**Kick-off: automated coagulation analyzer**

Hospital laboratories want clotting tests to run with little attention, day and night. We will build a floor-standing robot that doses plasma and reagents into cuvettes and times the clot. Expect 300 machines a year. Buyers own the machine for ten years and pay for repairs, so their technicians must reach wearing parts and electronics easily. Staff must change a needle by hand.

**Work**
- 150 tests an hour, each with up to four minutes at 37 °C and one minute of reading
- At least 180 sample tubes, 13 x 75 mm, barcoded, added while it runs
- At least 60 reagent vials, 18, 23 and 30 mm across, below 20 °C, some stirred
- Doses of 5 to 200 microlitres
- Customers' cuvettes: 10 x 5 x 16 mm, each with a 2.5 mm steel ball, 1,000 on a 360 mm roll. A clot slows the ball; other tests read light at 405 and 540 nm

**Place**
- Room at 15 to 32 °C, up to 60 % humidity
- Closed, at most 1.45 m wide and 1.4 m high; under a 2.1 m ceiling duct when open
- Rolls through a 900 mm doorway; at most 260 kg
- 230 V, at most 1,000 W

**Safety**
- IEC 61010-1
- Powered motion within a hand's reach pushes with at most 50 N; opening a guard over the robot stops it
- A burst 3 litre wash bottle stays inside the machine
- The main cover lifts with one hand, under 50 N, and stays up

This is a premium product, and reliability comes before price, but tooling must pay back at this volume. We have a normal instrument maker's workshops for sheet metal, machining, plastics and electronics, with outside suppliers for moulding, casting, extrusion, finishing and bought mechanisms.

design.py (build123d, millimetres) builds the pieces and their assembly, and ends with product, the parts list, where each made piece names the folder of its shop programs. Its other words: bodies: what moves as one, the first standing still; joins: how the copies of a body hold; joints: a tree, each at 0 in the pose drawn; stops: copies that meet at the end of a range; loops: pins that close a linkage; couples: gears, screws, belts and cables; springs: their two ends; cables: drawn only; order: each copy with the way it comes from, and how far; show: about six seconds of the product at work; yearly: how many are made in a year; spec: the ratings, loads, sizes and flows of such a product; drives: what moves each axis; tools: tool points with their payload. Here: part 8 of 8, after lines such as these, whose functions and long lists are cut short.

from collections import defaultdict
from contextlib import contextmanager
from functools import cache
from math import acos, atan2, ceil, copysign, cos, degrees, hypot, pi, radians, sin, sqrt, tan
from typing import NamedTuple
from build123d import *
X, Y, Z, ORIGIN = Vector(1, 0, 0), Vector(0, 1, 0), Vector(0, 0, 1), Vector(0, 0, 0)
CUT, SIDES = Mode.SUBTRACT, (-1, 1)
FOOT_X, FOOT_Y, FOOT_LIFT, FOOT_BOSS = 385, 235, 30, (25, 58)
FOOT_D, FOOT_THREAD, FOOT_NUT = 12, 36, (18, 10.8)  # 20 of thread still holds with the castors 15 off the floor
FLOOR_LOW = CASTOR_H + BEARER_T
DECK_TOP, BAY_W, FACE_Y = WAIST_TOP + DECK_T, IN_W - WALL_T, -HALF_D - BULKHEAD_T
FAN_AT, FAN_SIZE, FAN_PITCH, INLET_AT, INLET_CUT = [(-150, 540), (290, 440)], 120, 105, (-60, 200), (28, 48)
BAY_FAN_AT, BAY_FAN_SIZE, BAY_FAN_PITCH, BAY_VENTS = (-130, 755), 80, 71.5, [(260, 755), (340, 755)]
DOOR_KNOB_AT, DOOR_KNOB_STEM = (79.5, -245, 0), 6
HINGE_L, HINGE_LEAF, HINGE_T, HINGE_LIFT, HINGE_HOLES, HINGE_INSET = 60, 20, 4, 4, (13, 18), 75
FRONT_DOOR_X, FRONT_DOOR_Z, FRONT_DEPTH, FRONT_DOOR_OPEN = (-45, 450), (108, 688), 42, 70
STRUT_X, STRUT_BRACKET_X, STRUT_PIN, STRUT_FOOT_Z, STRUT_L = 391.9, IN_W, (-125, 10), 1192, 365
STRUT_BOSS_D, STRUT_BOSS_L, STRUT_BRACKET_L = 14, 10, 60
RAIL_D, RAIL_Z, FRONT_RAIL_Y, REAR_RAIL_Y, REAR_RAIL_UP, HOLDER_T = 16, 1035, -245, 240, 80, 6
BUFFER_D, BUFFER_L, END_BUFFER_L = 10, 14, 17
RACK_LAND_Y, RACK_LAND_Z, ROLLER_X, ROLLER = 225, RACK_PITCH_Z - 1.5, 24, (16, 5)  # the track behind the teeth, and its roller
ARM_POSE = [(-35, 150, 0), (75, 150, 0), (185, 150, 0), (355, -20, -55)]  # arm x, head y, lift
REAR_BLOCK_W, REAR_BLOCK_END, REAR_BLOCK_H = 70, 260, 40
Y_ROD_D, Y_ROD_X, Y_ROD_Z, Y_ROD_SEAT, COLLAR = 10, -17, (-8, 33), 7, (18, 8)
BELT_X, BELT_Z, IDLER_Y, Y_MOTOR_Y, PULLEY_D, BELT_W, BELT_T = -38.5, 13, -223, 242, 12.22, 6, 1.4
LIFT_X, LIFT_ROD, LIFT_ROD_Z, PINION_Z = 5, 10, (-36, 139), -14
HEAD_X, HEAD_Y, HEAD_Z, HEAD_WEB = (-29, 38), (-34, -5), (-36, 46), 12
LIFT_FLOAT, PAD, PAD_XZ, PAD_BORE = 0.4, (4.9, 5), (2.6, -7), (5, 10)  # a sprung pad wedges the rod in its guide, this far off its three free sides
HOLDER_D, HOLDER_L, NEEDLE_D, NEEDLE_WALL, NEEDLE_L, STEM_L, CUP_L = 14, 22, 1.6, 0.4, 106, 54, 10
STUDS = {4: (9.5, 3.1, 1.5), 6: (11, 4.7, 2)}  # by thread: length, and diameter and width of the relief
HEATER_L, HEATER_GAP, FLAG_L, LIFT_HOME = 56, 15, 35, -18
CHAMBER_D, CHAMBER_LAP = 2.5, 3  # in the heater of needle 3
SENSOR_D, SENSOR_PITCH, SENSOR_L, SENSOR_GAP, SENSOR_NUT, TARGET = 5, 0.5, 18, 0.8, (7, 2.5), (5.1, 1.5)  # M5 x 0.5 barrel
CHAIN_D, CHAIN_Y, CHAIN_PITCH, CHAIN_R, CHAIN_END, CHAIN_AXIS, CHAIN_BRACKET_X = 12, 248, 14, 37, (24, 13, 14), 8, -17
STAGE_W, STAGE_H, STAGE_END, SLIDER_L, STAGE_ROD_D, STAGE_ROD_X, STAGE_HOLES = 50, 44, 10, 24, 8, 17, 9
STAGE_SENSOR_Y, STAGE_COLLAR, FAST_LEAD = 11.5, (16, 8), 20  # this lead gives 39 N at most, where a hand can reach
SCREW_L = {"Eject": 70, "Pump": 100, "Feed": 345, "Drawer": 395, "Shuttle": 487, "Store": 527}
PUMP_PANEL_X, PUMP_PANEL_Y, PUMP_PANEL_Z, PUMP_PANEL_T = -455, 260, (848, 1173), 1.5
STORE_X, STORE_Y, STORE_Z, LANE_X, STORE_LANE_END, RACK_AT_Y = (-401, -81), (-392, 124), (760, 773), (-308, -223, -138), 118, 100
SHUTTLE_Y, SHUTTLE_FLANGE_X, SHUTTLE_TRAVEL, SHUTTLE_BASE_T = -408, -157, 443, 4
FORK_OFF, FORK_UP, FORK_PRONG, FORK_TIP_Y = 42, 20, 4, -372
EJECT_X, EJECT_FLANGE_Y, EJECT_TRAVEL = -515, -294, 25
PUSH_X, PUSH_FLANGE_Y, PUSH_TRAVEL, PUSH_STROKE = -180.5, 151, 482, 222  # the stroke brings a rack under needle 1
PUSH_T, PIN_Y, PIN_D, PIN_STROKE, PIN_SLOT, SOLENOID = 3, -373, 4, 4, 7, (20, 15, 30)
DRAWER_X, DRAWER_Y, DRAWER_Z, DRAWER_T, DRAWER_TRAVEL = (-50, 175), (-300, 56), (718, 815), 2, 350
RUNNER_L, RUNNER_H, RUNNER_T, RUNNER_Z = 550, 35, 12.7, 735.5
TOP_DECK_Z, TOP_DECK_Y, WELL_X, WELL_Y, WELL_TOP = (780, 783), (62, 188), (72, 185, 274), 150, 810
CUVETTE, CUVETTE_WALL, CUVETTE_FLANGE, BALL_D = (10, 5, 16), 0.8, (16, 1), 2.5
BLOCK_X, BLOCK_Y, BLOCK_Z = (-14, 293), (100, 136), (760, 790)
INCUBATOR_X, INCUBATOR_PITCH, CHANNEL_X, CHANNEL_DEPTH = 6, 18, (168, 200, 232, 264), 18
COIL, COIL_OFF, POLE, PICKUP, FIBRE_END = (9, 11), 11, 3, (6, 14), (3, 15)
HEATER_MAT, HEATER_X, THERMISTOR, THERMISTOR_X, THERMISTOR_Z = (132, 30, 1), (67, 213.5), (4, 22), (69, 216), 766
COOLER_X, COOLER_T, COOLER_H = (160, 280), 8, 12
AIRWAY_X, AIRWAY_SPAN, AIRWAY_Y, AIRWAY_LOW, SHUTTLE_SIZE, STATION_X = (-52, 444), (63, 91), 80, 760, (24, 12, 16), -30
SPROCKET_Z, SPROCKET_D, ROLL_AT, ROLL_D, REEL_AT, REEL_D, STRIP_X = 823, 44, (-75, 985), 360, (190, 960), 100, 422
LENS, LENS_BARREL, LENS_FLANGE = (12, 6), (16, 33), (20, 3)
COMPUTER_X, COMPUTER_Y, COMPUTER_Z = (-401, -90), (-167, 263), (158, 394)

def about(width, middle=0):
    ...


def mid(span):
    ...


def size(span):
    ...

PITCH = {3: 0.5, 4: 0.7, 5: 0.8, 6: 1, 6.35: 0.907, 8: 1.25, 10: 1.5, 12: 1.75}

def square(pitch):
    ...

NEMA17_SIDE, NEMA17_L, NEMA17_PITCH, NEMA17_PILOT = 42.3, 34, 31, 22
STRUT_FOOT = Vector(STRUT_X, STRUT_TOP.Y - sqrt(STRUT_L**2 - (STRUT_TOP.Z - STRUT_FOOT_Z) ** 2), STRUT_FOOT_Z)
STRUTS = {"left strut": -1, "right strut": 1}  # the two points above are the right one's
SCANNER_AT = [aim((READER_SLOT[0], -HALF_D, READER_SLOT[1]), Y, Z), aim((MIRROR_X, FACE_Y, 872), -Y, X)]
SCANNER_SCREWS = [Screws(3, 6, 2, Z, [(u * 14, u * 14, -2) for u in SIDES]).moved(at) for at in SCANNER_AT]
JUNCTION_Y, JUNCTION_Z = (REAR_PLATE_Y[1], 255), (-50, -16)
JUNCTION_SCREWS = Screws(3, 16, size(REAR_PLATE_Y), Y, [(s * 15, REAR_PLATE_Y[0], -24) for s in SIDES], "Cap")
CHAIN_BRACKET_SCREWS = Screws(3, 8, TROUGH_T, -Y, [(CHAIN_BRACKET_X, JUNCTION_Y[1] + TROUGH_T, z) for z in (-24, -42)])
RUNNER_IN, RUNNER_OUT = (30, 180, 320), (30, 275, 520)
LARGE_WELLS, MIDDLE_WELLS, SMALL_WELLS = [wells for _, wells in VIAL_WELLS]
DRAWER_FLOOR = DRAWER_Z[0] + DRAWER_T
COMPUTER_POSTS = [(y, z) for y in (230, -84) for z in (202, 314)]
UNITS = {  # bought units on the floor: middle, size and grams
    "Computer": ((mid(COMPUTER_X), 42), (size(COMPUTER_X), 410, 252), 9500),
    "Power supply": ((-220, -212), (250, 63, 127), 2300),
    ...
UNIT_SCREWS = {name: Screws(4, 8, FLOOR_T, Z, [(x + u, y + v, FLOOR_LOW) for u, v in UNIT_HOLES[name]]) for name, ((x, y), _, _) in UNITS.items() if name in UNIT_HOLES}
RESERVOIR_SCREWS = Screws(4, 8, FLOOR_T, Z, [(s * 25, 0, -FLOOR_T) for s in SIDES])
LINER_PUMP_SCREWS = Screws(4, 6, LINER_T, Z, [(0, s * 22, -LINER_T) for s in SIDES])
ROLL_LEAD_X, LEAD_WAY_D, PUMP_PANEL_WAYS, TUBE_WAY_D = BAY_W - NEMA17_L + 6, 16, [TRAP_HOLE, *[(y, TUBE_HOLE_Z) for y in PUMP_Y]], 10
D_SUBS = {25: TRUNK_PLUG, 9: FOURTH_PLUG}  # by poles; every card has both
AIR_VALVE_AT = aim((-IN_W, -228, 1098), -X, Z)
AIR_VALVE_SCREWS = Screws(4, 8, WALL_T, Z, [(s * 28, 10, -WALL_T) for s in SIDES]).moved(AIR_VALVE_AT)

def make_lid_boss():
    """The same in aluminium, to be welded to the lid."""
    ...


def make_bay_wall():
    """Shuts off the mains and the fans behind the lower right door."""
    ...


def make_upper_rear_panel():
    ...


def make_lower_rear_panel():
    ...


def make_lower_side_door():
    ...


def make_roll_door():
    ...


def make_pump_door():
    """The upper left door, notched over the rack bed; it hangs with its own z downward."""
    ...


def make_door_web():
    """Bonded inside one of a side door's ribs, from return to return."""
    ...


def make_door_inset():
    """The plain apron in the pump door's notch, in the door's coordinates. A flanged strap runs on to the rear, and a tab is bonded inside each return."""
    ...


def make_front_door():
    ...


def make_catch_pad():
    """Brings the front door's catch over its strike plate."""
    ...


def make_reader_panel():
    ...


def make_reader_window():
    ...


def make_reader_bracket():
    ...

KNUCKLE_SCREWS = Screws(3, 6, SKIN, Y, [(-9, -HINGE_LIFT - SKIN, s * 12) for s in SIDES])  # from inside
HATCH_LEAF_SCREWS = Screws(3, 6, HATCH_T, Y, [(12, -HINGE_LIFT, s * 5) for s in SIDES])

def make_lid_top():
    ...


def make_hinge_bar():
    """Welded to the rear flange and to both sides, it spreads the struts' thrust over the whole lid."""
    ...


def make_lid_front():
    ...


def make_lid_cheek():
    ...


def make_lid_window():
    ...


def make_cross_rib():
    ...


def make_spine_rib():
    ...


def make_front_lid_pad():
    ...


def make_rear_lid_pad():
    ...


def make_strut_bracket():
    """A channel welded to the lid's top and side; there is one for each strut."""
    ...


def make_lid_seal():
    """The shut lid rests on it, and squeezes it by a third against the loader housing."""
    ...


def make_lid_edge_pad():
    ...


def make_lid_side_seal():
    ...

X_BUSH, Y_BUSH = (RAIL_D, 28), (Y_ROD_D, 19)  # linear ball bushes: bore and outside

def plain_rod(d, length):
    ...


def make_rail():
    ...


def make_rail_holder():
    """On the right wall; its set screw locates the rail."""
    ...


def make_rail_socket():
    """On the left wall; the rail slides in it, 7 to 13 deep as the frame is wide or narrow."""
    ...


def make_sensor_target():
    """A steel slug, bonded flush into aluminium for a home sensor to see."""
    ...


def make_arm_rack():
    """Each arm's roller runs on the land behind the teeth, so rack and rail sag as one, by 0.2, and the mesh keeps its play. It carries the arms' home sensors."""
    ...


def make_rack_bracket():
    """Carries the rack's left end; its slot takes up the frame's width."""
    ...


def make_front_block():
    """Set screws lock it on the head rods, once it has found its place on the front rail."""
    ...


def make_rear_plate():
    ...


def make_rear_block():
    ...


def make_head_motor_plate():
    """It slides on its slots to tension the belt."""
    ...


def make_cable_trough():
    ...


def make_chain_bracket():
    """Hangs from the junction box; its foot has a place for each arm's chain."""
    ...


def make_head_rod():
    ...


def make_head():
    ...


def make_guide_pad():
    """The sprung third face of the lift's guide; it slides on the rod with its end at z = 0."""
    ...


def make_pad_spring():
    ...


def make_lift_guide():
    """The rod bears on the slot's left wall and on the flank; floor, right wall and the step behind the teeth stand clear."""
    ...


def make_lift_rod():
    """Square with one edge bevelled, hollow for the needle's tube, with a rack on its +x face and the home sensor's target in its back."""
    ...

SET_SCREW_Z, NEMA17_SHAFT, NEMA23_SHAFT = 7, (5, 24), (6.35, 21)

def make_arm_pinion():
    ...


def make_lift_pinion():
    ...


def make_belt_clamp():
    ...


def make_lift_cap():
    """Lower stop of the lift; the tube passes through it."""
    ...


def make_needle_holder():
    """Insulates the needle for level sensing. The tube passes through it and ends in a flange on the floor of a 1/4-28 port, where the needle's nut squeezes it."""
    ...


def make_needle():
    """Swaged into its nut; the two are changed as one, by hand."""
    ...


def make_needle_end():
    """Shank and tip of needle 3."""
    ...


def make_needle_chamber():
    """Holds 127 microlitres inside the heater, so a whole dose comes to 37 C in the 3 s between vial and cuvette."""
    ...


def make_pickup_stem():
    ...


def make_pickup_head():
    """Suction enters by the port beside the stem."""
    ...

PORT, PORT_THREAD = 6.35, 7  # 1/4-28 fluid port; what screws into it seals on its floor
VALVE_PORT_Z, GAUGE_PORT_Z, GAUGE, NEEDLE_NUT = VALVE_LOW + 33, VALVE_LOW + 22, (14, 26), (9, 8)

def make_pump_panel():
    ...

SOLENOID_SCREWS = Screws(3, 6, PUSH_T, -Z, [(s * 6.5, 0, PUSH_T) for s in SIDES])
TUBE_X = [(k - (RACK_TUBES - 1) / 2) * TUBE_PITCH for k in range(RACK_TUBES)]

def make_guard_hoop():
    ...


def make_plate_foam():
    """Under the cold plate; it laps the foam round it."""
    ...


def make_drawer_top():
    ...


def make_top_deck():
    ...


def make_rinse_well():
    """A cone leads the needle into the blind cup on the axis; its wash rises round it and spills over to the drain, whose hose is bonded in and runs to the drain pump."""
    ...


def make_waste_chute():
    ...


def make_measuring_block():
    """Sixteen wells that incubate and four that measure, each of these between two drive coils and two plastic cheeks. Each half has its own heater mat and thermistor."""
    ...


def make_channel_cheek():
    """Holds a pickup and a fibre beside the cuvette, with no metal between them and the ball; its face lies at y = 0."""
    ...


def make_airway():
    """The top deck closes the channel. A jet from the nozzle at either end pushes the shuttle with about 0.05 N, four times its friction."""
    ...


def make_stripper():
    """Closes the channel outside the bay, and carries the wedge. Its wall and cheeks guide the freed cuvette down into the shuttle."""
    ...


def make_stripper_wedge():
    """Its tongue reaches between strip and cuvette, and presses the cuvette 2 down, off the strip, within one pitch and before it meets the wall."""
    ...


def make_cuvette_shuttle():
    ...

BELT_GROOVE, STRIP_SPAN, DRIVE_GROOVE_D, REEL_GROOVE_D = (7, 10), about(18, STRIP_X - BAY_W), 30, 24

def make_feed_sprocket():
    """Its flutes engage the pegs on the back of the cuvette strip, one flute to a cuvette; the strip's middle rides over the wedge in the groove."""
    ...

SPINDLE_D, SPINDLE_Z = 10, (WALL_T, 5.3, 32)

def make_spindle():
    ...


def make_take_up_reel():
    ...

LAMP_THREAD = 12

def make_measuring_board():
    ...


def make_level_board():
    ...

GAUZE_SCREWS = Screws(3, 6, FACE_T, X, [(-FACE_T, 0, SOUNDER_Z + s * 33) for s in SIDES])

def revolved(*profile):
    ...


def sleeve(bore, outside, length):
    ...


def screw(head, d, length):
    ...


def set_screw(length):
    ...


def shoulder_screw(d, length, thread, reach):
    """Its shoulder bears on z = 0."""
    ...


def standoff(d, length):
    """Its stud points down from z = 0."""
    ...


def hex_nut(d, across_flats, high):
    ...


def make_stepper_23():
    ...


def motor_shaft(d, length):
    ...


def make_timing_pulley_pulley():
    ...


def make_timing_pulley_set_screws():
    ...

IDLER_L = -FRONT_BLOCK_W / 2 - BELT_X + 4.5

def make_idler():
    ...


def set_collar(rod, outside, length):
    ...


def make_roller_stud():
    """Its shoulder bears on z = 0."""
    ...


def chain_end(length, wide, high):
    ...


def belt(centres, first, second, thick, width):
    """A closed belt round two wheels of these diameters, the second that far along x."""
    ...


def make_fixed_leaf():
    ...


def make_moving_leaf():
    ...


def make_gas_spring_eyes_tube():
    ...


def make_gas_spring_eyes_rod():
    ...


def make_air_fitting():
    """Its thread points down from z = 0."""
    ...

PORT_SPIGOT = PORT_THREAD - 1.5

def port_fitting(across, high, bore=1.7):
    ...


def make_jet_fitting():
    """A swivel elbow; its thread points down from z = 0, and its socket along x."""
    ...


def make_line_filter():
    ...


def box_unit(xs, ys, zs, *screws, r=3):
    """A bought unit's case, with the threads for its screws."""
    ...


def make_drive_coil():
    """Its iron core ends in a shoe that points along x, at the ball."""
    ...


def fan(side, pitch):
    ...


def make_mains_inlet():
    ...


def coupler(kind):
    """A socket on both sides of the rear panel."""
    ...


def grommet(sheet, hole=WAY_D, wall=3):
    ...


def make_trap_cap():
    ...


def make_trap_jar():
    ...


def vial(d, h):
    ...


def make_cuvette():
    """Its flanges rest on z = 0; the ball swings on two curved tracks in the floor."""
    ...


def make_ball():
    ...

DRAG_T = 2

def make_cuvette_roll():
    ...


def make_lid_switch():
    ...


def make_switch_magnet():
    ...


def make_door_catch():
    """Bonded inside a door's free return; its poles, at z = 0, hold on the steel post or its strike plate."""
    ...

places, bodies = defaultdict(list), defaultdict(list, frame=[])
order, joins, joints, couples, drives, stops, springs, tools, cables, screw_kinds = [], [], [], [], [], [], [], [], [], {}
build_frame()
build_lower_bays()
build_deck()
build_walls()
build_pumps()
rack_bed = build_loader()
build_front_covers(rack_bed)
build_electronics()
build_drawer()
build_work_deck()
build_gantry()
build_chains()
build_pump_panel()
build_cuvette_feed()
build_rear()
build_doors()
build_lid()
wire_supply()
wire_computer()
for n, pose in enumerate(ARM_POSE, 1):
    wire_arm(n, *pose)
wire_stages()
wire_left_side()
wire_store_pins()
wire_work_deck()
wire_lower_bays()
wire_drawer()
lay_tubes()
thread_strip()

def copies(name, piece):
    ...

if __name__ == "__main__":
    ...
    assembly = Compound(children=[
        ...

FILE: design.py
        *copies("Plate foam", make_plate_foam()),  # Plate foam
        *copies("Drawer top", make_drawer_top()),  # Drawer top
        *copies("Button screw M3x10", screw("Button", 3, 10)),  # Button screw M3x10
        *copies("Reagent vial", vial(18, 42)),  # Reagent vial
        *copies("Wide vial", vial(22, 45)),  # Wide vial
        *copies("Standoff M4x70", standoff(4, 70)),  # Standoff M4x70
        *copies("Insulating post M4x50", standoff(4, 50)),  # Insulating post M4x50
        *copies("Top deck", make_top_deck()),  # Top deck
        *copies("Lead grommet", grommet(size(TOP_DECK_Z), LEAD_WAY_D)),  # Lead grommet
        *copies("Rinse well", make_rinse_well()),  # Rinse well
        *copies("Waste chute", make_waste_chute()),  # Waste chute
        *copies("Airway", make_airway()),  # Airway
        *copies("Jet fitting", make_jet_fitting()),  # Jet fitting
        *copies("Air fitting", make_air_fitting()),  # Air fitting
        *copies("Cuvette shuttle", make_cuvette_shuttle()),  # Cuvette shuttle
        *copies("Stripper", make_stripper()),  # Stripper
        *copies("Stripper wedge", make_stripper_wedge()),  # Stripper wedge
        *copies("Cuvette", make_cuvette()),  # Cuvette
        *copies("Cuvette ball", make_ball()),  # Cuvette ball
        *copies("Measuring block", make_measuring_block()),  # Measuring block
        *copies("Drive coil", make_drive_coil()),  # Drive coil
        *copies("Channel cheek", make_channel_cheek()),  # Channel cheek
        *copies("Ball pickup", plain_rod(*PICKUP)),  # Ball pickup
        *copies("Block heater", box_unit(about(HEATER_MAT[0]), about(HEATER_MAT[1]), (0, HEATER_MAT[2]), r=2)),  # Block heater
        *copies("Block cooler", box_unit(COOLER_X, (BLOCK_Y[0] - COOLER_T, BLOCK_Y[0]), (BLOCK_Z[0], BLOCK_Z[0] + COOLER_H), r=0)),  # Block cooler
        *copies("Thermistor", plain_rod(*THERMISTOR)),  # Thermistor
        *copies("Cap screw M4x35", screw("Cap", 4, 35)),  # Cap screw M4x35
        *copies("Measuring board", make_measuring_board()),  # Measuring board
        *copies("Reader bracket", make_reader_bracket()),  # Reader bracket
        *copies("Reader panel", make_reader_panel()),  # Reader panel
        *copies("Reader window", make_reader_window()),  # Reader window
        *copies("Rack bracket", make_rack_bracket()),  # Rack bracket
        *copies("Arm rack", make_arm_rack()),  # Arm rack
        *copies("Home sensor", plain_rod(SENSOR_D, SENSOR_L)),  # Home sensor
        *copies("Sensor nut", hex_nut(SENSOR_D, *SENSOR_NUT)),  # Sensor nut
        *copies("Rail", make_rail()),  # Rail
        *copies("Rear plate", make_rear_plate()),  # Rear plate
        *copies("Sensor target", make_sensor_target()),  # Sensor target
        *copies("Roller stud", make_roller_stud()),  # Roller stud
        *copies("Roller", sleeve(5.05, *ROLLER)),  # Roller
        *copies("Junction box", box_unit(about(50), JUNCTION_Y, JUNCTION_Z, JUNCTION_SCREWS, CHAIN_BRACKET_SCREWS)),  # Junction box
        *copies("Cap screw M3x16", screw("Cap", 3, 16)),  # Cap screw M3x16
        *copies("Head rod", make_head_rod()),  # Head rod
        *copies("Cap screw M5x12", screw("Cap", 5, 12)),  # Cap screw M5x12
        *copies("Rear block", make_rear_block()),  # Rear block
        *copies("Long rail bush", sleeve(RAIL_D + 0.03, X_BUSH[1], REAR_BLOCK_W)),  # Long rail bush
        *copies("Buffer", plain_rod(BUFFER_D, BUFFER_L)),  # Buffer
        *copies("End buffer", plain_rod(BUFFER_D, END_BUFFER_L)),  # End buffer
        *copies("Cap screw M4x16", screw("Cap", 4, 16)),  # Cap screw M4x16
        *copies("Stepper 23", make_stepper_23()),  # Stepper 23
        *copies("Stepper 23 shaft", motor_shaft(*NEMA23_SHAFT)),  # Stepper 23 shaft
        *copies("Arm pinion", make_arm_pinion()),  # Arm pinion
        *copies("Cap screw M4x12", screw("Cap", 4, 12)),  # Cap screw M4x12
        *copies("Head motor plate", make_head_motor_plate()),  # Head motor plate
        *copies("Pulley", make_timing_pulley_pulley()),  # Pulley
        *copies("Pulley screws", make_timing_pulley_set_screws()),  # Pulley screws
        *copies("Collar", set_collar(Y_ROD_D, *COLLAR)),  # Collar
        *copies("Head", make_head()),  # Head
        *copies("Head bush", sleeve(Y_ROD_D + 0.03, Y_BUSH[1], size(HEAD_Y))),  # Head bush
        *copies("Lift pinion", make_lift_pinion()),  # Lift pinion
        *copies("Cap screw M3x12", screw("Cap", 3, 12)),  # Cap screw M3x12
        *copies("Lift rod", make_lift_rod()),  # Lift rod
        *copies("Lift cap", make_lift_cap()),  # Lift cap
        *copies("Needle holder", make_needle_holder()),  # Needle holder
        *copies("Needle nut", port_fitting(*NEEDLE_NUT, NEEDLE_D)),  # Needle nut
        *copies("Needle", make_needle()),  # Needle
        *copies("Lift guide", make_lift_guide()),  # Lift guide
        *copies("Pad spring", make_pad_spring()),  # Pad spring
        *copies("Guide pad", make_guide_pad()),  # Guide pad
        *copies("Level board", make_level_board()),  # Level board
        *copies("Cap screw M3x20", screw("Cap", 3, 20)),  # Cap screw M3x20
        *copies("Home flag", standoff(4, FLAG_L)),  # Home flag
        *copies("Belt clamp", make_belt_clamp()),  # Belt clamp
        *copies("Front block", make_front_block()),  # Front block
        *copies("Rail bush", sleeve(RAIL_D + 0.03, X_BUSH[1], 37)),  # Rail bush
        *copies("Idler", make_idler()),  # Idler
        *copies("Idler screw", shoulder_screw(5, IDLER_L + 0.1, 4, 7)),  # Idler screw
        *copies("Head belt", belt(Y_MOTOR_Y - IDLER_Y, PULLEY_D, PULLEY_D, BELT_T, BELT_W)),  # Head belt
        *copies("Needle end", make_needle_end()),  # Needle end
        *copies("Needle chamber", make_needle_chamber()),  # Needle chamber
        *copies("Needle heater", sleeve(CHAMBER_D + 0.05, 6, HEATER_L)),  # Needle heater
        *copies("Pickup stem", make_pickup_stem()),  # Pickup stem
        *copies("Pickup head", make_pickup_head()),  # Pickup head
        *copies("Suction cup", revolved((2, -5), (5, -5), (5, 0), (9, 0), (9, 3), (6, 5), (9, 7), (6, 8), (12, CUP_L - 1), (12, CUP_L), (2, CUP_L))),  # Suction cup
        *copies("Rail holder", make_rail_holder()),  # Rail holder
        *copies("Rail socket", make_rail_socket()),  # Rail socket
        *copies("Standoff M4x90", standoff(4, 90)),  # Standoff M4x90
        *copies("Cable trough", make_cable_trough()),  # Cable trough
        *copies("Chain end", chain_end(*CHAIN_END)),  # Chain end
        *copies("Chain bracket", make_chain_bracket()),  # Chain bracket
        *copies("Standoff M3x50", standoff(3, 50)),  # Standoff M3x50
        *copies("Pump panel", make_pump_panel()),  # Pump panel
        *copies("Tube grommet", grommet(PUMP_PANEL_T, TUBE_WAY_D, 1.5)),  # Tube grommet
        *copies("Line filter", make_line_filter()),  # Line filter
        *copies("Vacuum trap", make_trap_jar()),  # Vacuum trap
        *copies("Trap cap", make_trap_cap()),  # Trap cap
        *copies("Feed sprocket", make_feed_sprocket()),  # Feed sprocket
        *copies("Set screw M3x8", set_screw(8)),  # Set screw M3x8
        *copies("Spindle", make_spindle()),  # Spindle
        *copies("Cuvette roll", make_cuvette_roll()),  # Cuvette roll
        *copies("Drag washer", sleeve(SPINDLE_D, 20, DRAG_T)),  # Drag washer
        *copies("Reel knob", revolved((0, -8), (4, -8), (4, 0), (20, 0), (20, 4), (0, 4))),  # Reel knob
        *copies("Take-up reel", make_take_up_reel()),  # Take-up reel
        *copies("Reel belt", belt(hypot(REEL_AT[0] - AIRWAY_Y, REEL_AT[1] - SPROCKET_Z), DRIVE_GROOVE_D, REEL_GROOVE_D, 1.5, 2.6)),  # Reel belt
        *copies("Bay wall", make_bay_wall()),  # Bay wall
        *copies("Upper rear panel", make_upper_rear_panel()),  # Upper rear panel
        *copies("Bay fan", fan(BAY_FAN_SIZE, BAY_FAN_PITCH)),  # Bay fan
        *copies("Lower rear panel", make_lower_rear_panel()),  # Lower rear panel
        *copies("Fan", fan(FAN_SIZE, FAN_PITCH)),  # Fan
        *copies("Mains inlet", make_mains_inlet()),  # Mains inlet
        *copies("Video coupler", coupler("Video")),  # Video coupler
        *copies("Serial coupler", coupler("Serial")),  # Serial coupler
        *copies("Network coupler", coupler("Network")),  # Network coupler
        *copies("USB coupler", coupler("USB")),  # USB coupler
        *copies("Hinge leaf", make_fixed_leaf()),  # Hinge leaf
        *copies("Hinge knuckle", make_moving_leaf()),  # Hinge knuckle
        *copies("Lower side door", make_lower_side_door()),  # Lower side door
        *copies("Door web", make_door_web()),  # Door web
        *copies("Door catch", make_door_catch()),  # Door catch
        *copies("Door knob", revolved((0, -6), (DOOR_KNOB_STEM, -6), (DOOR_KNOB_STEM, 0), (10, 0), (10, 3), (16, 5), (16, 7), (14, 8), (0, 8))),  # Door knob
        *copies("Pump door", make_pump_door()),  # Pump door
        *copies("Door inset", make_door_inset()),  # Door inset
        *copies("Door magnet", make_switch_magnet()),  # Door magnet
        *copies("Roll door", make_roll_door()),  # Roll door
        *copies("Front door", make_front_door()),  # Front door
        *copies("Catch pad", make_catch_pad()),  # Catch pad
        *copies("Guard hoop", make_guard_hoop()),  # Guard hoop
        *copies("Lid switch", make_lid_switch()),  # Lid switch
        *copies("Lid top", make_lid_top()),  # Lid top
        *copies("Hinge bar", make_hinge_bar()),  # Hinge bar
        *copies("Button screw M4x16", screw("Button", 4, 16)),  # Button screw M4x16
        *copies("Cross rib", make_cross_rib()),  # Cross rib
        *copies("Spine rib", make_spine_rib()),  # Spine rib
        *copies("Strut bracket", make_strut_bracket()),  # Strut bracket
        *copies("Lid boss", make_lid_boss()),  # Lid boss
        *copies("Lid front", make_lid_front()),  # Lid front
        *copies("Lid cheek", make_lid_cheek()),  # Lid cheek
        *copies("Lid window", make_lid_window()),  # Lid window
        *copies("Front lid pad", make_front_lid_pad()),  # Front lid pad
        *copies("Rear lid pad", make_rear_lid_pad()),  # Rear lid pad
        *copies("Lid seal", make_lid_seal()),  # Lid seal
        *copies("Lid edge pad", make_lid_edge_pad()),  # Lid edge pad
        *copies("Lid side seal", make_lid_side_seal()),  # Lid side seal
        *copies("Lid magnet", make_switch_magnet()),  # Lid magnet
        *copies("Strut tube", make_gas_spring_eyes_tube()),  # Strut tube
        *copies("Strut rod", make_gas_spring_eyes_rod()),  # Strut rod
        *copies("Strut pin", shoulder_screw(6, 6.2, 5, 8)),  # Strut pin
    ])


STEEL, SHEET, STAINLESS, SHAFT = "mild steel S235", "steel DC01", "stainless steel 304", "hardened shaft steel"
ALUMINIUM, ALUMINIUM_SHEET, ACETAL, ZINC_SHEET = "aluminium 6061-T6", "aluminium 5052-H32", "acetal (POM)", "galvanised steel DX51D"
PALE, GREY, MAUVE, BLACK, BRIGHT = "#cfd0d3 paint", "#b5b3b7 plastic", "#9b7784 plastic", "#2b2b2e paint", "stainless steel"
LID_GREY, DARK_PLASTIC, WHITE, ANODISED = "#b5b3b7 paint", "#232325 plastic", "#f2f2f0 plastic", "black anodised aluminium"


def made(material, finish, *names, **more):
    return {name: {"folder": name.lower().replace(" ", "_").replace("-", "_"), "material": material, "finish": finish, **more} for name in names}


def bought(what, material, finish, grams, *threads, **more):
    return {"bought": what, "material": material, "finish": finish, "grams": grams, **({"threads": [t for some in threads for t in some]} if threads else {}), **more}


def thread(d, points, way, depth, male=False, pitch=None):
    return [{"male": male, "d": d, "pitch": pitch or PITCH[d], "from": list(Vector(p)), "to": list(Vector(p) + way * depth)} for p in points]


def threads_for(s):
    return thread(s.d, [Vector(p) + s.way * s.grip for p in s.points], s.way, s.length - s.grip + 1)


def stud_thread(d, z, way):
    length, _, relief = STUDS[d]
    return thread(d, [Z * (z + way * relief)], Z * way, length - relief, True)


def standoff_entry(d, length, material="brass", finish="nickel"):
    return bought(f"hexagon standoff M{d} x {length}, male and female, {material}", material, finish, round(length * d * d / (300 if material == "PA6" else 46), 1), thread(d, [ORIGIN], -Z, 6, True), thread(d, [Z * length], -Z, min(length - 1, 10)))


def screw_stepper(kind, lead):
    length = SCREW_L[kind]
    what = f"lead screw stepper motor 17 x 34, Tr8 x {lead}, {length} long, 0.26 N m, 1.3 A"
    return {f"{kind} motor": bought(what, "laminated steel", BLACK, 214, NEMA17_THREADS), f"{kind} lead screw": bought(what, STAINLESS, "steel", round(0.35 * length)), f"{kind} nut": bought(what, "brass", "brass", 14)}


NEMA17_THREADS = thread(3, [(u, v, 0) for u, v in square(NEMA17_PITCH)], -Z, 4.5)
SCANNER_THREADS = threads_for(SCANNER_SCREWS[0].moved(SCANNER_AT[0].inverse()))
SENSOR_THREAD, PORT_STUD = thread(SENSOR_D, [ORIGIN], Z, SENSOR_L, True, SENSOR_PITCH), thread(PORT, [ORIGIN], -Z, PORT_SPIGOT, True)
STEPPER_17, STEPPER_23 = "NEMA stepper motor 17, 42 x 34, D shaft 5, 0.26 N m, 1.3 A", "NEMA stepper motor 23, 56 x 41, D shaft 6.35, 0.55 N m, 2 A"
HINGE, HATCH_HINGE, STRUT = "die-cast hinge 60 x 40 x 4, black, one leaf tapped M4", "miniature torque hinge 36, 180 degrees, 0.8 N m, both leaves tapped M3", "gas spring with eyes 6/15, stroke 150, length 365, 150 N"
PULLEY, ROLLER_UNIT, TRAP = "timing pulley GT2, 20 teeth, 6 mm belt, bore 5", "stud roller 16 x 5 on a ball bearing, M4, 600 N", "vacuum trap 100 ml with cap"
CASTOR, RUNNER, COMPUTER = "swivel castor, 100 x 32 PU, plate 100 x 85, 150 kg", "ball-bearing drawer slide 35 x 550, travel 350, 25 kg", "industrial computer 230 V 200 W, with floppy and optical drives"
PIN_SOLENOID = "push solenoid 20 x 15 x 30 with return spring, stroke 4, 24 V 2 W, 0.5 N"

pieces = {
    **made(STEEL, PALE, "Front left post", "Front right post", "Rear left post", "Rear right post", "Long sill", "Side sill", "Waist rail", "Side rail", "Loader rail", "Strut rail", "Hinge rail", "Header", "Mullion", "Castor bearer", "Bulkhead", "Door rest"),
    **made(STEEL, PALE, "Foot boss", threads=thread(FOOT_D, [ORIGIN], Z, FOOT_THREAD)),
    **made(STEEL, PALE, "Rail boss", threads=thread(5, [ORIGIN], Z, STRUT_BOSS_L)),
    **made(ALUMINIUM, LID_GREY, "Lid boss", threads=thread(5, [ORIGIN], Z, STRUT_BOSS_L)),
    **made(ZINC_SHEET, "zinc steel", "Floor", "Deck", "Reader bracket", "Bed base", "Runner bracket", "Drawer link", "Push plate", "Bay wall", "Cable trough", "Chain bracket", "Rack bracket"),
    **made(SHEET, "zinc steel", "Strike plate", "Sensor target"),
    **made(STAINLESS, BRIGHT, "Left wall", "Right wall", "Upper rear panel", "Lower rear panel", "Bay liner", "Shelf", "Bin wall", "Bin floor", "Pump panel", "Rack bed", "Bed post", "Guard hoop", "Shuttle finger", "Needle", "Computer face", "Bed skirt", "Dog blade", "Bottle guide"),
    **made(STAINLESS, BRIGHT, "Eject finger", "Stripper wedge", "Needle end", "Needle chamber", "Bay floor", "Bed wall", "Bed bar"),
    **made("ABS", MAUVE, "Lower side door", "Roll door", "Pump door", "Door web"),
    **made("ABS", GREY, "Lower panel", "Front door", "Reader panel", "Loader housing", "Drawer front", "Bed cover", "Bed end", "Catch pad", "Drip tray"),
    **made("ABS", "#97959a plastic", "Hatch"),
    **made("ABS", DARK_PLASTIC, "Nose back", "Rack tray", "Sample rack", "Hatch grip", "Channel cheek", "Detector hood"),
    **made("ABS", "#e2d58a plastic", "Lane tab"),
    **made("acrylic", "#211e29 plastic", "Hatch window", "Lid window", "Reader window"),
    **made("acrylic", "clear", "Valve head"),
    **made("acrylic", "#3550d8 plastic", "Drawer top"),
    **made("PVC", "grey plastic", "Waste chute"),
    **made("foam", "#45413f foam", "Front lid pad", "Rear lid pad", "Lid seal", "Lid edge pad", "Lid side seal"),
    **made(ALUMINIUM_SHEET, LID_GREY, "Lid top", "Lid front", "Lid cheek", "Cross rib", "Spine rib", "Strut bracket"),
    **made(SHEET, "#4a4a50 paint", "Drawer tub", "Drawer face", "Drawer back", "Fuse panel"),
    **made(ALUMINIUM_SHEET, LID_GREY, "Door inset"),
    **made(ALUMINIUM_SHEET, ANODISED, "Top deck", "Head motor plate", "Lamp house lid", "Dark face"),
    **made(ALUMINIUM_SHEET, "aluminium", "Cover lug", "Shuttle base", "Cage side", "Cage shelf", "Cage back", "Card face", "Control face", "Wide face", "Filler face", "Cage shim", "Plug panel", "Loom bar"),
    **made(SHAFT, "ground steel", "Rail", "Head rod", "Pump rod", "Feed rod", "Eject rod", "Shuttle rod", "Drawer rod", "Store rod"),
    **made("steel C45", "steel", "Arm rack"),
    **made("brass C360", "brass", "Arm pinion", "Lift pinion"),
    **made("aluminium 6063-T6", "aluminium", "Lift rod"),
    **made(ALUMINIUM, ANODISED, "Rail holder", "Rail socket", "Front block", "Rear plate", "Rear block", "Head", "Belt clamp", "Stage motor block", "Stage end block", "Lamp house", "Filter wheel", "Measuring block", "Airway", "Stripper", "Rack store"),
    **made(ALUMINIUM, LID_GREY, "Hinge bar"),
    **made(ALUMINIUM, "aluminium", "Lens barrel", threads=thread(10, [Z * LENS_FLANGE[1]], -Z, LAMP_THREAD)),
    **made(ALUMINIUM, "aluminium", "Plunger arm", "Vial block", "Hoop socket", "Feed sprocket"),
    **made("stainless steel 303", BRIGHT, "Spindle"),
    **made("stainless steel 303", BRIGHT, "Lift cap", threads=stud_thread(4, 0, -1)),
    **made("stainless steel 303", BRIGHT, "Pickup stem", threads=stud_thread(6, 0, 1) + stud_thread(4, -STEM_L, -1)),
    **made(ACETAL, DARK_PLASTIC, "Lift guide", "Stage slider", "Card guide", "Take-up reel"),
    **made(ACETAL, WHITE, "Feed dog", "Cuvette shuttle"),
    **made(ALUMINIUM, "#c9bc9c paint", "Pickup head"),
    **made(ACETAL, WHITE, "Needle holder", threads=stud_thread(6, 0, 1) + thread(PORT, [Z * -HOLDER_L], Z, PORT_THREAD)),
    **made("PVC", WHITE, "Rinse well"),
    **made("FR4", "#1c6b50 plastic", "Measuring board", "Photometry board", "Axis card", "Control card", "Backplane", "Level board"),
    **made(ACETAL, WHITE, "Guide pad"),
    **made(STAINLESS, BRIGHT, "Pad spring"),
    **made("foam", "#45413f foam", "Side foam", "Block foam", "Plate foam"),
    **{name: {"bought": size_name} for name, size_name in screw_kinds.items()},
    "Set screw M3x4": {"bought": "ISO4026 M3x4"},
    "Set screw M3x8": {"bought": "ISO4026 M3x8"},
    "Foot nut": {"bought": f"ISO4032 M{FOOT_D}"},
    "Earth nut": {"bought": "ISO4032 M4"},
    "Clinch nut M3": {"bought": "CLINCH M3"},
    "Clinch nut M4": {"bought": "CLINCH M4"},
    "Cuvette ball": {"bought": f"BALL {BALL_D}"},
    "Standoff M3x8": standoff_entry(3, 8),
    "Standoff M3x10": standoff_entry(3, DRAWER_FLOOR - DECK_TOP),
    "Standoff M3x50": standoff_entry(3, 50),
    "Home flag": standoff_entry(4, FLAG_L, "steel", "zinc steel"),
    "Standoff M4x20": standoff_entry(4, FORK_UP),
    "Standoff M4x35": standoff_entry(4, 35),
    "Standoff M4x50": standoff_entry(4, 50),
    "Standoff M4x70": standoff_entry(4, 70),
    "Standoff M4x90": standoff_entry(4, 90),
    "Insulating post M4x50": standoff_entry(4, 50, "PA6", WHITE),
    "Cover spacer": bought("spacer sleeve 4.5 x 10 x 5", "ABS", GREY, 0.4),
    "Stepper 17": bought(STEPPER_17, "laminated steel", "aluminium", 216, NEMA17_THREADS),
    "Stepper 17 shaft": bought(STEPPER_17, "stainless steel 303", "steel", 4),
    "Stepper 23": bought(STEPPER_23, "laminated steel", BLACK, 460),
    "Stepper 23 shaft": bought(STEPPER_23, "stainless steel 303", "steel", 10),
    **screw_stepper("Pump", 2),
    **screw_stepper("Feed", FAST_LEAD),
    **screw_stepper("Eject", FAST_LEAD),
    **screw_stepper("Drawer", FAST_LEAD),
    **screw_stepper("Shuttle", FAST_LEAD),
    **screw_stepper("Store", FAST_LEAD),
    "Screw bush": bought("sintered bush 8 x 12 x 10", "sintered bronze", "bronze", 4),
    "Rail bush": bought("linear ball bush 16 x 28 x 37, sealed, 774 N", "bearing steel", "steel", 69),
    "Long rail bush": bought("linear ball bush 16 x 28 x 70, long, sealed, 1230 N", "bearing steel", "steel", 135),
    "Head bush": bought("linear ball bush 10 x 19 x 29, sealed, 372 N", "bearing steel", "steel", 30),
    "Pulley": bought(PULLEY, "aluminium 6061", "aluminium", 6, *[thread(3, [way * 2.5 + Z * 3.5], way, 5.5) for way in (X, Y)]),
    "Pulley screws": bought(PULLEY, "steel 45H", "black steel", 0.45, *[thread(3, [way * 2.5 + Z * 3.5], way, 5, True) for way in (X, Y)]),
    "Collar": bought("set collar 10 x 18 x 8", "steel", "black steel", 11, thread(3, [(Y_ROD_D / 2, 0, COLLAR[1] / 2)], X, 4)),
    "Stage collar": bought("set collar 8 x 16 x 8", "steel", "black steel", 9, thread(3, [(STAGE_ROD_D / 2, 0, STAGE_COLLAR[1] / 2)], X, 4)),
    "Roller stud": bought(ROLLER_UNIT, "steel", "steel", 6, thread(4, [ORIGIN], -Z, 8, True)),
    "Roller": bought(ROLLER_UNIT, "bearing steel", "steel", 6),
    "Chain end": bought("end bracket, with half of its energy chain 12 x 12, R37, 350 long", "PA6", DARK_PLASTIC, 14),
    "Drawer chain end": bought("end bracket of an energy chain 16 x 16, R48, 610 long, for side mounting", "PA6", DARK_PLASTIC, 6),
    "Pin chain end": bought("end bracket of an energy chain 6 x 6, R18, 570 long", "PA6", DARK_PLASTIC, 1.5),
    "Idler": bought("smooth idler for a 6 mm belt, with bearings, bore 5", "aluminium 6061", "aluminium", 6),
    "Idler screw": bought("shoulder screw 5 x 16, M4", "steel", "black steel", 5, thread(4, [ORIGIN], -Z, 7, True)),
    "Head belt": bought("timing belt round-tooth 2 mm, 6 wide, endless, 970 long", "rubber", "black rubber", 7, flexible=True),
    "Reel belt": bought("elastic flat belt 2.6 x 1.5, endless, 420 long", "rubber", "black rubber", 2, flexible=True),
    "Buffer": bought(f"polyurethane buffer {BUFFER_D} x {BUFFER_L}, 95 Shore A", "TPU", "black rubber", 1.3),
    "End buffer": bought(f"polyurethane buffer {BUFFER_D} x {END_BUFFER_L}, 95 Shore A", "TPU", "black rubber", 1.6),
    "Drag washer": bought("felt washer 10 x 20 x 2", "felt", "grey felt", 0.2),
    "Home sensor": bought("inductive proximity switch M5 x 0.5 x 18, range 1.5, 24 V, with keyed plug", STAINLESS, BRIGHT, 4, SENSOR_THREAD),
    "Light sensor": bought("diffuse photoelectric sensor M5 x 0.5 x 18, range 5, 24 V, with keyed plug", STAINLESS, BRIGHT, 4, SENSOR_THREAD),
    "Sensor nut": bought("sensor lock nut M5 x 0.5", "brass", "nickel", 0.5, thread(SENSOR_D, [ORIGIN], Z, SENSOR_NUT[1], pitch=SENSOR_PITCH)),
    "Pressure sensor": bought("pressure transducer 0 to 16 bar, 24 V, 1/4-28", "stainless steel 316", BRIGHT, 20, PORT_STUD),
    "Level probe": bought("capacitive level probe 8 x 195, 24 V", "PP", WHITE, 18),
    "Leak sensor": bought("liquid leak sensor 30 x 12 x 10, 24 V", "ABS", WHITE, 5),
    "Pin solenoid": bought(PIN_SOLENOID, "zinc steel", "zinc steel", 38, threads_for(SOLENOID_SCREWS)),
    "Store pin": bought(PIN_SOLENOID, "steel", "nickel", 4),
    "Stirrer": bought("inductive magnetic stirrer 24 x 17, 24 V 1 W", STAINLESS, BRIGHT, 30),
    "Needle heater": bought("sleeve heater 6 x 56, 24 V 12 W, with thermistor and thermal fuse", STAINLESS, BLACK, 6),
    "Suction cup": bought("flat-faced vacuum pad 12 on a bellows, M5", "silicone", "black rubber", 2, thread(5, [ORIGIN], -Z, 5, True)),
    "Air fitting": bought("push-in fitting M5 for 3 mm tube", "brass", "nickel", 2, thread(5, [ORIGIN], -Z, 5, True)),
    "Jet fitting": bought("push-in swivel elbow M5 for 6 mm tube", "brass", "nickel", 6, thread(5, [ORIGIN], -Z, 5, True)),
    "Needle nut": bought("swage nut 1/4-28 for 1.6 mm capillary", "stainless steel 316", BRIGHT, 5, PORT_STUD),
    "Tube fitting": bought("flangeless tube nut 1/4-28 for 1.6 mm tube", "PP", WHITE, 1, PORT_STUD),
    "Wash valve": bought("solenoid valve 24 V 2 W, 1/4-28, inert", "PP", WHITE, 30, PORT_STUD),
    "Line filter": bought("in-line filter block 29 x 18 x 14, 40 micron, for 3 mm tube", "PP", "#c9c9c6 plastic", 8),
    "Syringe barrel": bought("glass syringe 250 microlitre, 1/4-28", "glass", "clear", 10, thread(PORT, [ORIGIN], Z, PORT_SPIGOT, True)),
    "Plunger": bought("syringe plunger 250 microlitre, PTFE tip, M3", STAINLESS, WHITE, 6, thread(3, [ORIGIN], -Z, 8, True)),

    "Air valves": bought("manifold of three solenoid valves, 24 V 1 W", "aluminium 6061", BLACK, 260, threads_for(AIR_VALVE_SCREWS.moved(AIR_VALVE_AT.inverse()))),
    "Vacuum trap": bought(TRAP, "PC", "clear", 40),
    "Trap cap": bought(TRAP, "PP", WHITE, 50),
    "Vacuum reservoir": bought("vacuum reservoir 0.7 l, with two M4 inserts in its foot", "PP", WHITE, 400, threads_for(RESERVOIR_SCREWS)),
    "Bottle": bought("bottle 3 l with cap", "HDPE", "#dfe2e6 plastic", 215),
    "Reagent vial": bought("reagent vial 18 x 42", "glass", "clear", 9, prop=True),
    "Wide vial": bought("reagent vial 22 x 45", "glass", "clear", 13, prop=True),
    "Sample tube": bought("sample tube 13 x 75", "PET", "clear", 4, prop=True),
    "Cuvette": bought("ball cuvette 10 x 5 x 16", "PS", "clear", 0.4, prop=True),
    "Cuvette roll": bought("roll of 1000 ball cuvettes", "PS", WHITE, 900, prop=True),
    "Reel knob": bought("knurled thumb screw M4 x 8", STAINLESS, BRIGHT, 9, thread(4, [ORIGIN], -Z, 8, True)),
    "Drive coil": bought("drive coil 9 x 11 on an iron core with a pole shoe, 24 V 1.5 W", "copper", "copper", 6),
    "Ball pickup": bought("inductive pickup coil 6 x 14", "copper", "copper", 2),
    "Block heater": bought("silicone heater mat 132 x 30, 24 V 20 W, with thermal fuse", "silicone", "#b5452f rubber", 7),
    "Thermistor": bought("thermistor probe 4 x 22, 10 k", STAINLESS, BRIGHT, 2),
    "Halogen lamp": bought("halogen lamp 12 V 10 W in a holder, M10", "glass", "aluminium", 20, thread(10, [ORIGIN], -Z, 6, True)),
    "Fibre ferrule": bought("ferrule 6 x 22 of a glass fibre bundle, one to four", "glass", BRIGHT, 2),
    "Fibre end": bought("ferrule 3 x 15 of a glass fibre bundle", "glass", BRIGHT, 0.5),
    "Condenser": bought("aspheric condenser lens 12, focal length 8", "glass", "clear", 1.3),
    "Mirror": bought("front-surface mirror 20 x 58 x 2", "glass", "chrome", 6),
    "Filter 405": bought("interference filter 405 nm, 12.5 x 3", "glass", "#7040c0 plastic", 1),
    "Filter 540": bought("interference filter 540 nm, 12.5 x 3", "glass", "#30b040 plastic", 1),
    "Cold plate": bought("tubed liquid cold plate 120 x 150 x 12", "aluminium 6061", "aluminium", 520),
    "Block cooler": bought("tubed liquid cold plate 120 x 12 x 7 on an adhesive foam pad, 0.4 W/K", "aluminium 6061", "aluminium", 28),
    "Barcode reader": bought("fixed-mount barcode reader 5 V 1.5 W", "zinc", "#8f8d90 paint", 260, SCANNER_THREADS),
    "Tube reader": bought("fixed-mount barcode reader with side window, 5 V 1.5 W", "zinc", "#8f8d90 paint", 260, SCANNER_THREADS),
    "Wash pump": bought("diaphragm liquid pump 24 V 6 W", "PP", DARK_PLASTIC, 310, threads_for(LINER_PUMP_SCREWS)),
    "Drain pump": bought("three-channel peristaltic pump with one outlet, 3 x 150 ml/min, 24 V 10 W", "PP", DARK_PLASTIC, 450, threads_for(LINER_PUMP_SCREWS)),
    "Drain cock": bought("ball valve DN8 with a solvent-weld spigot 12 and a hose tail", "ABS", GREY, 9),
    "Computer": bought(COMPUTER, "zinc steel", "zinc steel", UNITS["Computer"][2], threads_for(UNIT_SCREWS["Computer"]), thread(4, [(COMPUTER_X[0], y, z) for y, z in COMPUTER_POSTS], X, 8)),
    "Disk drives": bought(COMPUTER, "ABS", "#c9c4b2 plastic", 1100),
    "Power supply": bought("enclosed power supply 230 V to 24 V 31 A, 750 W", "aluminium", "aluminium", UNITS["Power supply"][2], threads_for(UNIT_SCREWS["Power supply"])),
    "Chiller": bought("thermoelectric liquid chiller 24 V 120 W, with pump and fan", "aluminium", "aluminium", UNITS["Chiller"][2], threads_for(UNIT_SCREWS["Chiller"])),
    "Vacuum pump": bought("twin-head diaphragm vacuum and air pump with intake filter, 15 l/min, 24 V 40 W", "aluminium", BLACK, UNITS["Vacuum pump"][2], threads_for(UNIT_SCREWS["Vacuum pump"])),
    "Contactor": bought("contactor 25 A, 24 V DC coil with built-in suppressor diode", "PA6", "grey plastic", UNITS["Contactor"][2], threads_for(UNIT_SCREWS["Contactor"])),
    "Terminal strip": bought("terminal strip, 30 poles, 32 A, on a rail", "PA6", "grey plastic", UNITS["Terminal strip"][2]),
    "Earth lug": bought("ring terminal M4 for an earth wire", "copper", "tin", 1),
    "Junction box": bought("junction box 50 x 40 x 34 with keyed sockets, 24 V 3 A", "PA6", DARK_PLASTIC, 60, threads_for(JUNCTION_SCREWS), threads_for(CHAIN_BRACKET_SCREWS)),
    "Fan": bought("fan 120 x 25, 24 V 4 W", "PBT-GF30", DARK_PLASTIC, 160, thread(4, [(u, v, 0) for u, v in square(FAN_PITCH)], Z, 10)),
    "Bay fan": bought("fan 80 x 25, 24 V 2 W, 60 m3/h", "PBT-GF30", DARK_PLASTIC, 80, thread(4, [(u, v, 0) for u, v in square(BAY_FAN_PITCH)], Z, 10)),
    "Video coupler": bought("snap-in panel coupler, D-sub DE-15 (VGA)", "PA6", DARK_PLASTIC, 16),
    "Serial coupler": bought("snap-in panel coupler, D-sub DE-9 (RS-232)", "PA6", DARK_PLASTIC, 16),
    "Network coupler": bought("keystone coupler, RJ45", "PA6", DARK_PLASTIC, 8),
    "USB coupler": bought("keystone coupler, USB type A", "PA6", DARK_PLASTIC, 8),
    "Mains inlet": bought("IEC appliance inlet with switch, fuses and terminal boot, C14, 10 A, snap-in", "PA6", DARK_PLASTIC, 40),
    "Fuse holder": bought("snap-in panel fuse holder with 5 x 20 fuse", "PA6", DARK_PLASTIC, 6),
    "Fuse lamp": bought("snap-in panel LED 3 mm with resistor, 24 V", "PC", "#c8d060 plastic", 0.5),
    "Sounder gauze": bought("dust gauze in a frame 28 x 74 x 3, tapped M3", "aluminium", BLACK, 6, threads_for(GAUZE_SCREWS._replace(length=5))),
    "Volume knob": bought("snap-in potentiometer 10 k with knob", "PA6", DARK_PLASTIC, 9),
    "Card plug": bought("DIN 41612 plug, type 3B, 20 poles, angled, 2 A a pole", "PBT-GF30", "grey plastic", 5),
    "Slot socket": bought("DIN 41612 socket, type 3B, 20 poles, upright, 2 A a pole", "PBT-GF30", "grey plastic", 4),
    **{f"Card socket {poles}": bought(f"D-sub socket, {poles} poles, angled, 5 A a pole", "PBT-GF30", "nickel", poles / 2) for poles in D_SUBS},
    **{f"Loom plug {poles}": bought(f"blind-mating D-sub plug, {poles} poles, in a snap-in hood, 5 A a pole", "PA6", DARK_PLASTIC, poles / 2) for poles in D_SUBS},
    **{f"{cover} switch": bought("magnetic safety switch 24 V 0.5 A", "PA6", DARK_PLASTIC, 30) for cover in ("Lid", "Hatch", "Door", "Drawer")},
    **{f"{cover} magnet": bought("actuator magnet for a safety switch", "PA6", DARK_PLASTIC, 15) for cover in ("Lid", "Hatch", "Door", "Drawer")},
    "Door catch": bought("magnetic catch 40 x 12, 30 N", "PA6", DARK_PLASTIC, 14),
    "Door knob": bought("knob 16 with a plain stem 6", "ABS", DARK_PLASTIC, 2),
    "Post stud": bought("slotted snap-in buffer 13 for a 6 mm hole", "PA6", "#cfd0d3 plastic", 0.6),
    "Snap stud": bought("snap stud for an 8 mm hole, M4, 40 N", "PA6", WHITE, 0.6, thread(4, [ORIGIN], -Z, 5, True)),
    "Grommet": bought("rubber grommet 32 for 3 mm sheet", "rubber", "black rubber", 3),
    "Deck grommet": bought("rubber grommet 32 for 4 mm sheet", "rubber", "black rubber", 3),
    "Thin grommet": bought("rubber grommet 32 for 1.2 mm sheet", "rubber", "black rubber", 3),
    "Tube grommet": bought("rubber grommet 10 for 1.5 mm sheet", "rubber", "black rubber", 0.4),
    "Lead grommet": bought("rubber grommet 16 for 3 mm sheet", "rubber", "black rubber", 1),
    "Post plug": bought("tube plug 35 x 35", "LDPE", "#cfd0d3 plastic", 6),
    "Hinge leaf": bought(HINGE, "zinc", BLACK, 38),
    "Hinge knuckle": bought(HINGE, "zinc", BLACK, 32, thread(4, [(HINGE_HOLES[0], -HINGE_LIFT, s * HINGE_HOLES[1]) for s in SIDES], Y, HINGE_T)),
    "Hatch knuckle": bought(HATCH_HINGE, "zinc", "#4a4a50 paint", 9, threads_for(KNUCKLE_SCREWS._replace(length=5))),
    "Hatch leaf": bought(HATCH_HINGE, "zinc", "#4a4a50 paint", 6, threads_for(HATCH_LEAF_SCREWS._replace(length=5))),
    "Strut tube": bought(STRUT, STEEL, BLACK, 90),
    "Strut rod": bought(STRUT, "steel C35", "black steel", 47),
    "Strut pin": bought("shoulder screw 6 x 6.2, M5", "steel", BRIGHT, 4, thread(5, [ORIGIN], -Z, 8, True)),
    "Outer runner": bought(RUNNER, "zinc steel", "zinc steel", 330, thread(4, [(RUNNER_T, y, 0) for y in RUNNER_OUT], -X, 2.5)),
    "Inner runner": bought(RUNNER, "zinc steel", "zinc steel", 200, thread(4, [(0, y, 0) for y in RUNNER_IN], X, 5)),
    "Castor plate": bought(CASTOR, "zinc steel", "zinc steel", 190),
    "Castor fork": bought(CASTOR, "zinc steel", "zinc steel", 290),
    "Castor wheel": bought(CASTOR, "PA6", "#8a8a8c plastic", 220),
    "Levelling foot": bought("levelling foot 42, M12 x 100", "zinc steel", "zinc steel", 160, thread(FOOT_D, [Z * 22], Z, FLOOR_LOW - FOOT_LIFT - 23, True)),
}

SAMPLE, STATION = (LANE_X[0] + TUBE_X[0], RACK_AT_Y), (STATION_X, AIRWAY_Y)
CUPS, UP = [(x, WELL_Y) for x in WELL_X], (-3, -3, -3, -15)  # a needle travels 3 under its stop


def over(*targets):
    """Joint values that bring each arm's tool over a point."""
    return {f"{name} {n}": round(v, 2) for n, ((x, y), pose) in enumerate(zip(targets, ARM_POSE), 1) for name, v in (("arm", x - LIFT_X - pose[0]), ("head", y - LIFT_FLOAT - pose[1]))}


def lifts(*heights):
    return {f"lift {n}": height - pose[2] for n, (height, pose) in enumerate(zip(heights, ARM_POSE), 1)}


product = {
    "name": "Automated coagulation analyzer",
    "yearly": 300,
    "pieces": pieces,
    "bodies": bodies,
    "joins": joins,  # screws on what moves get medium threadlocker, which no join names
    "joints": joints,
    "stops": stops,
    "springs": springs,
    "loops": [{"between": [f"{name} rod", "frame"], "at": [s * STRUT_X, STRUT_FOOT.Y, STRUT_FOOT.Z], "axis": [1, 0, 0]} for name, s in STRUTS.items()],
    "couples": couples,
    "drives": drives,
    "tools": tools,
    "cables": cables,
    "order": order,
    "show": [
        {"move": {"drawer": -DRAWER_TRAVEL, "front door": -FRONT_DOOR_OPEN, "rack shuttle": -SHUTTLE_TRAVEL, "store pin 3": PIN_STROKE, **over(SAMPLE, (-200, WELL_Y), (-115, WELL_Y), STATION), **lifts(*UP)}, "seconds": 1.1},
        {"move": {**lifts(-90, -3, -3, -123), "store pusher": -PUSH_STROKE, "rack feed": 100}, "seconds": 0.5},
        {"move": {"syringe 1": -45, "filter wheel": 120, "store pin 3": 0}, "seconds": 0.4},
        {"move": {**lifts(*UP), "store pusher": 0}, "seconds": 0.5},
        {"move": {**over((STATION_X - 60, 20), MIDDLE_WELLS[20], SMALL_WELLS[35], (CHANNEL_X[-1], mid(BLOCK_Y))), "cuvette shuttle": STRIP_X - STATION_X, "roll feed": 30}, "seconds": 0.8},
        {"move": {**over(STATION), "cuvette shuttle": 0}, "seconds": 0.5},
        {"move": lifts(-108, -85, -85, -111), "seconds": 0.4},
        {"move": {"syringe 1": 0, "syringe 2": -45, "syringe 3": -45, "filter wheel": 240}, "seconds": 0.4},
        {"move": lifts(*UP), "seconds": 0.4},
        {"move": {**over(*CUPS, (360, 0)), "rack shuttle": 0, "rack feed": 0}, "seconds": 0.8},
        {"move": {**lifts(-88, -88, -88), "syringe 2": 0, "syringe 3": 0, "rack ejector": -EJECT_TRAVEL}, "seconds": 0.4},
    ],
    "spec": {"grams": 226000, "volts": 230, "watts": 1000, "hot": {"Block heater-1": 45, "Block heater-2": 45, "Needle heater-1": 40}},
}
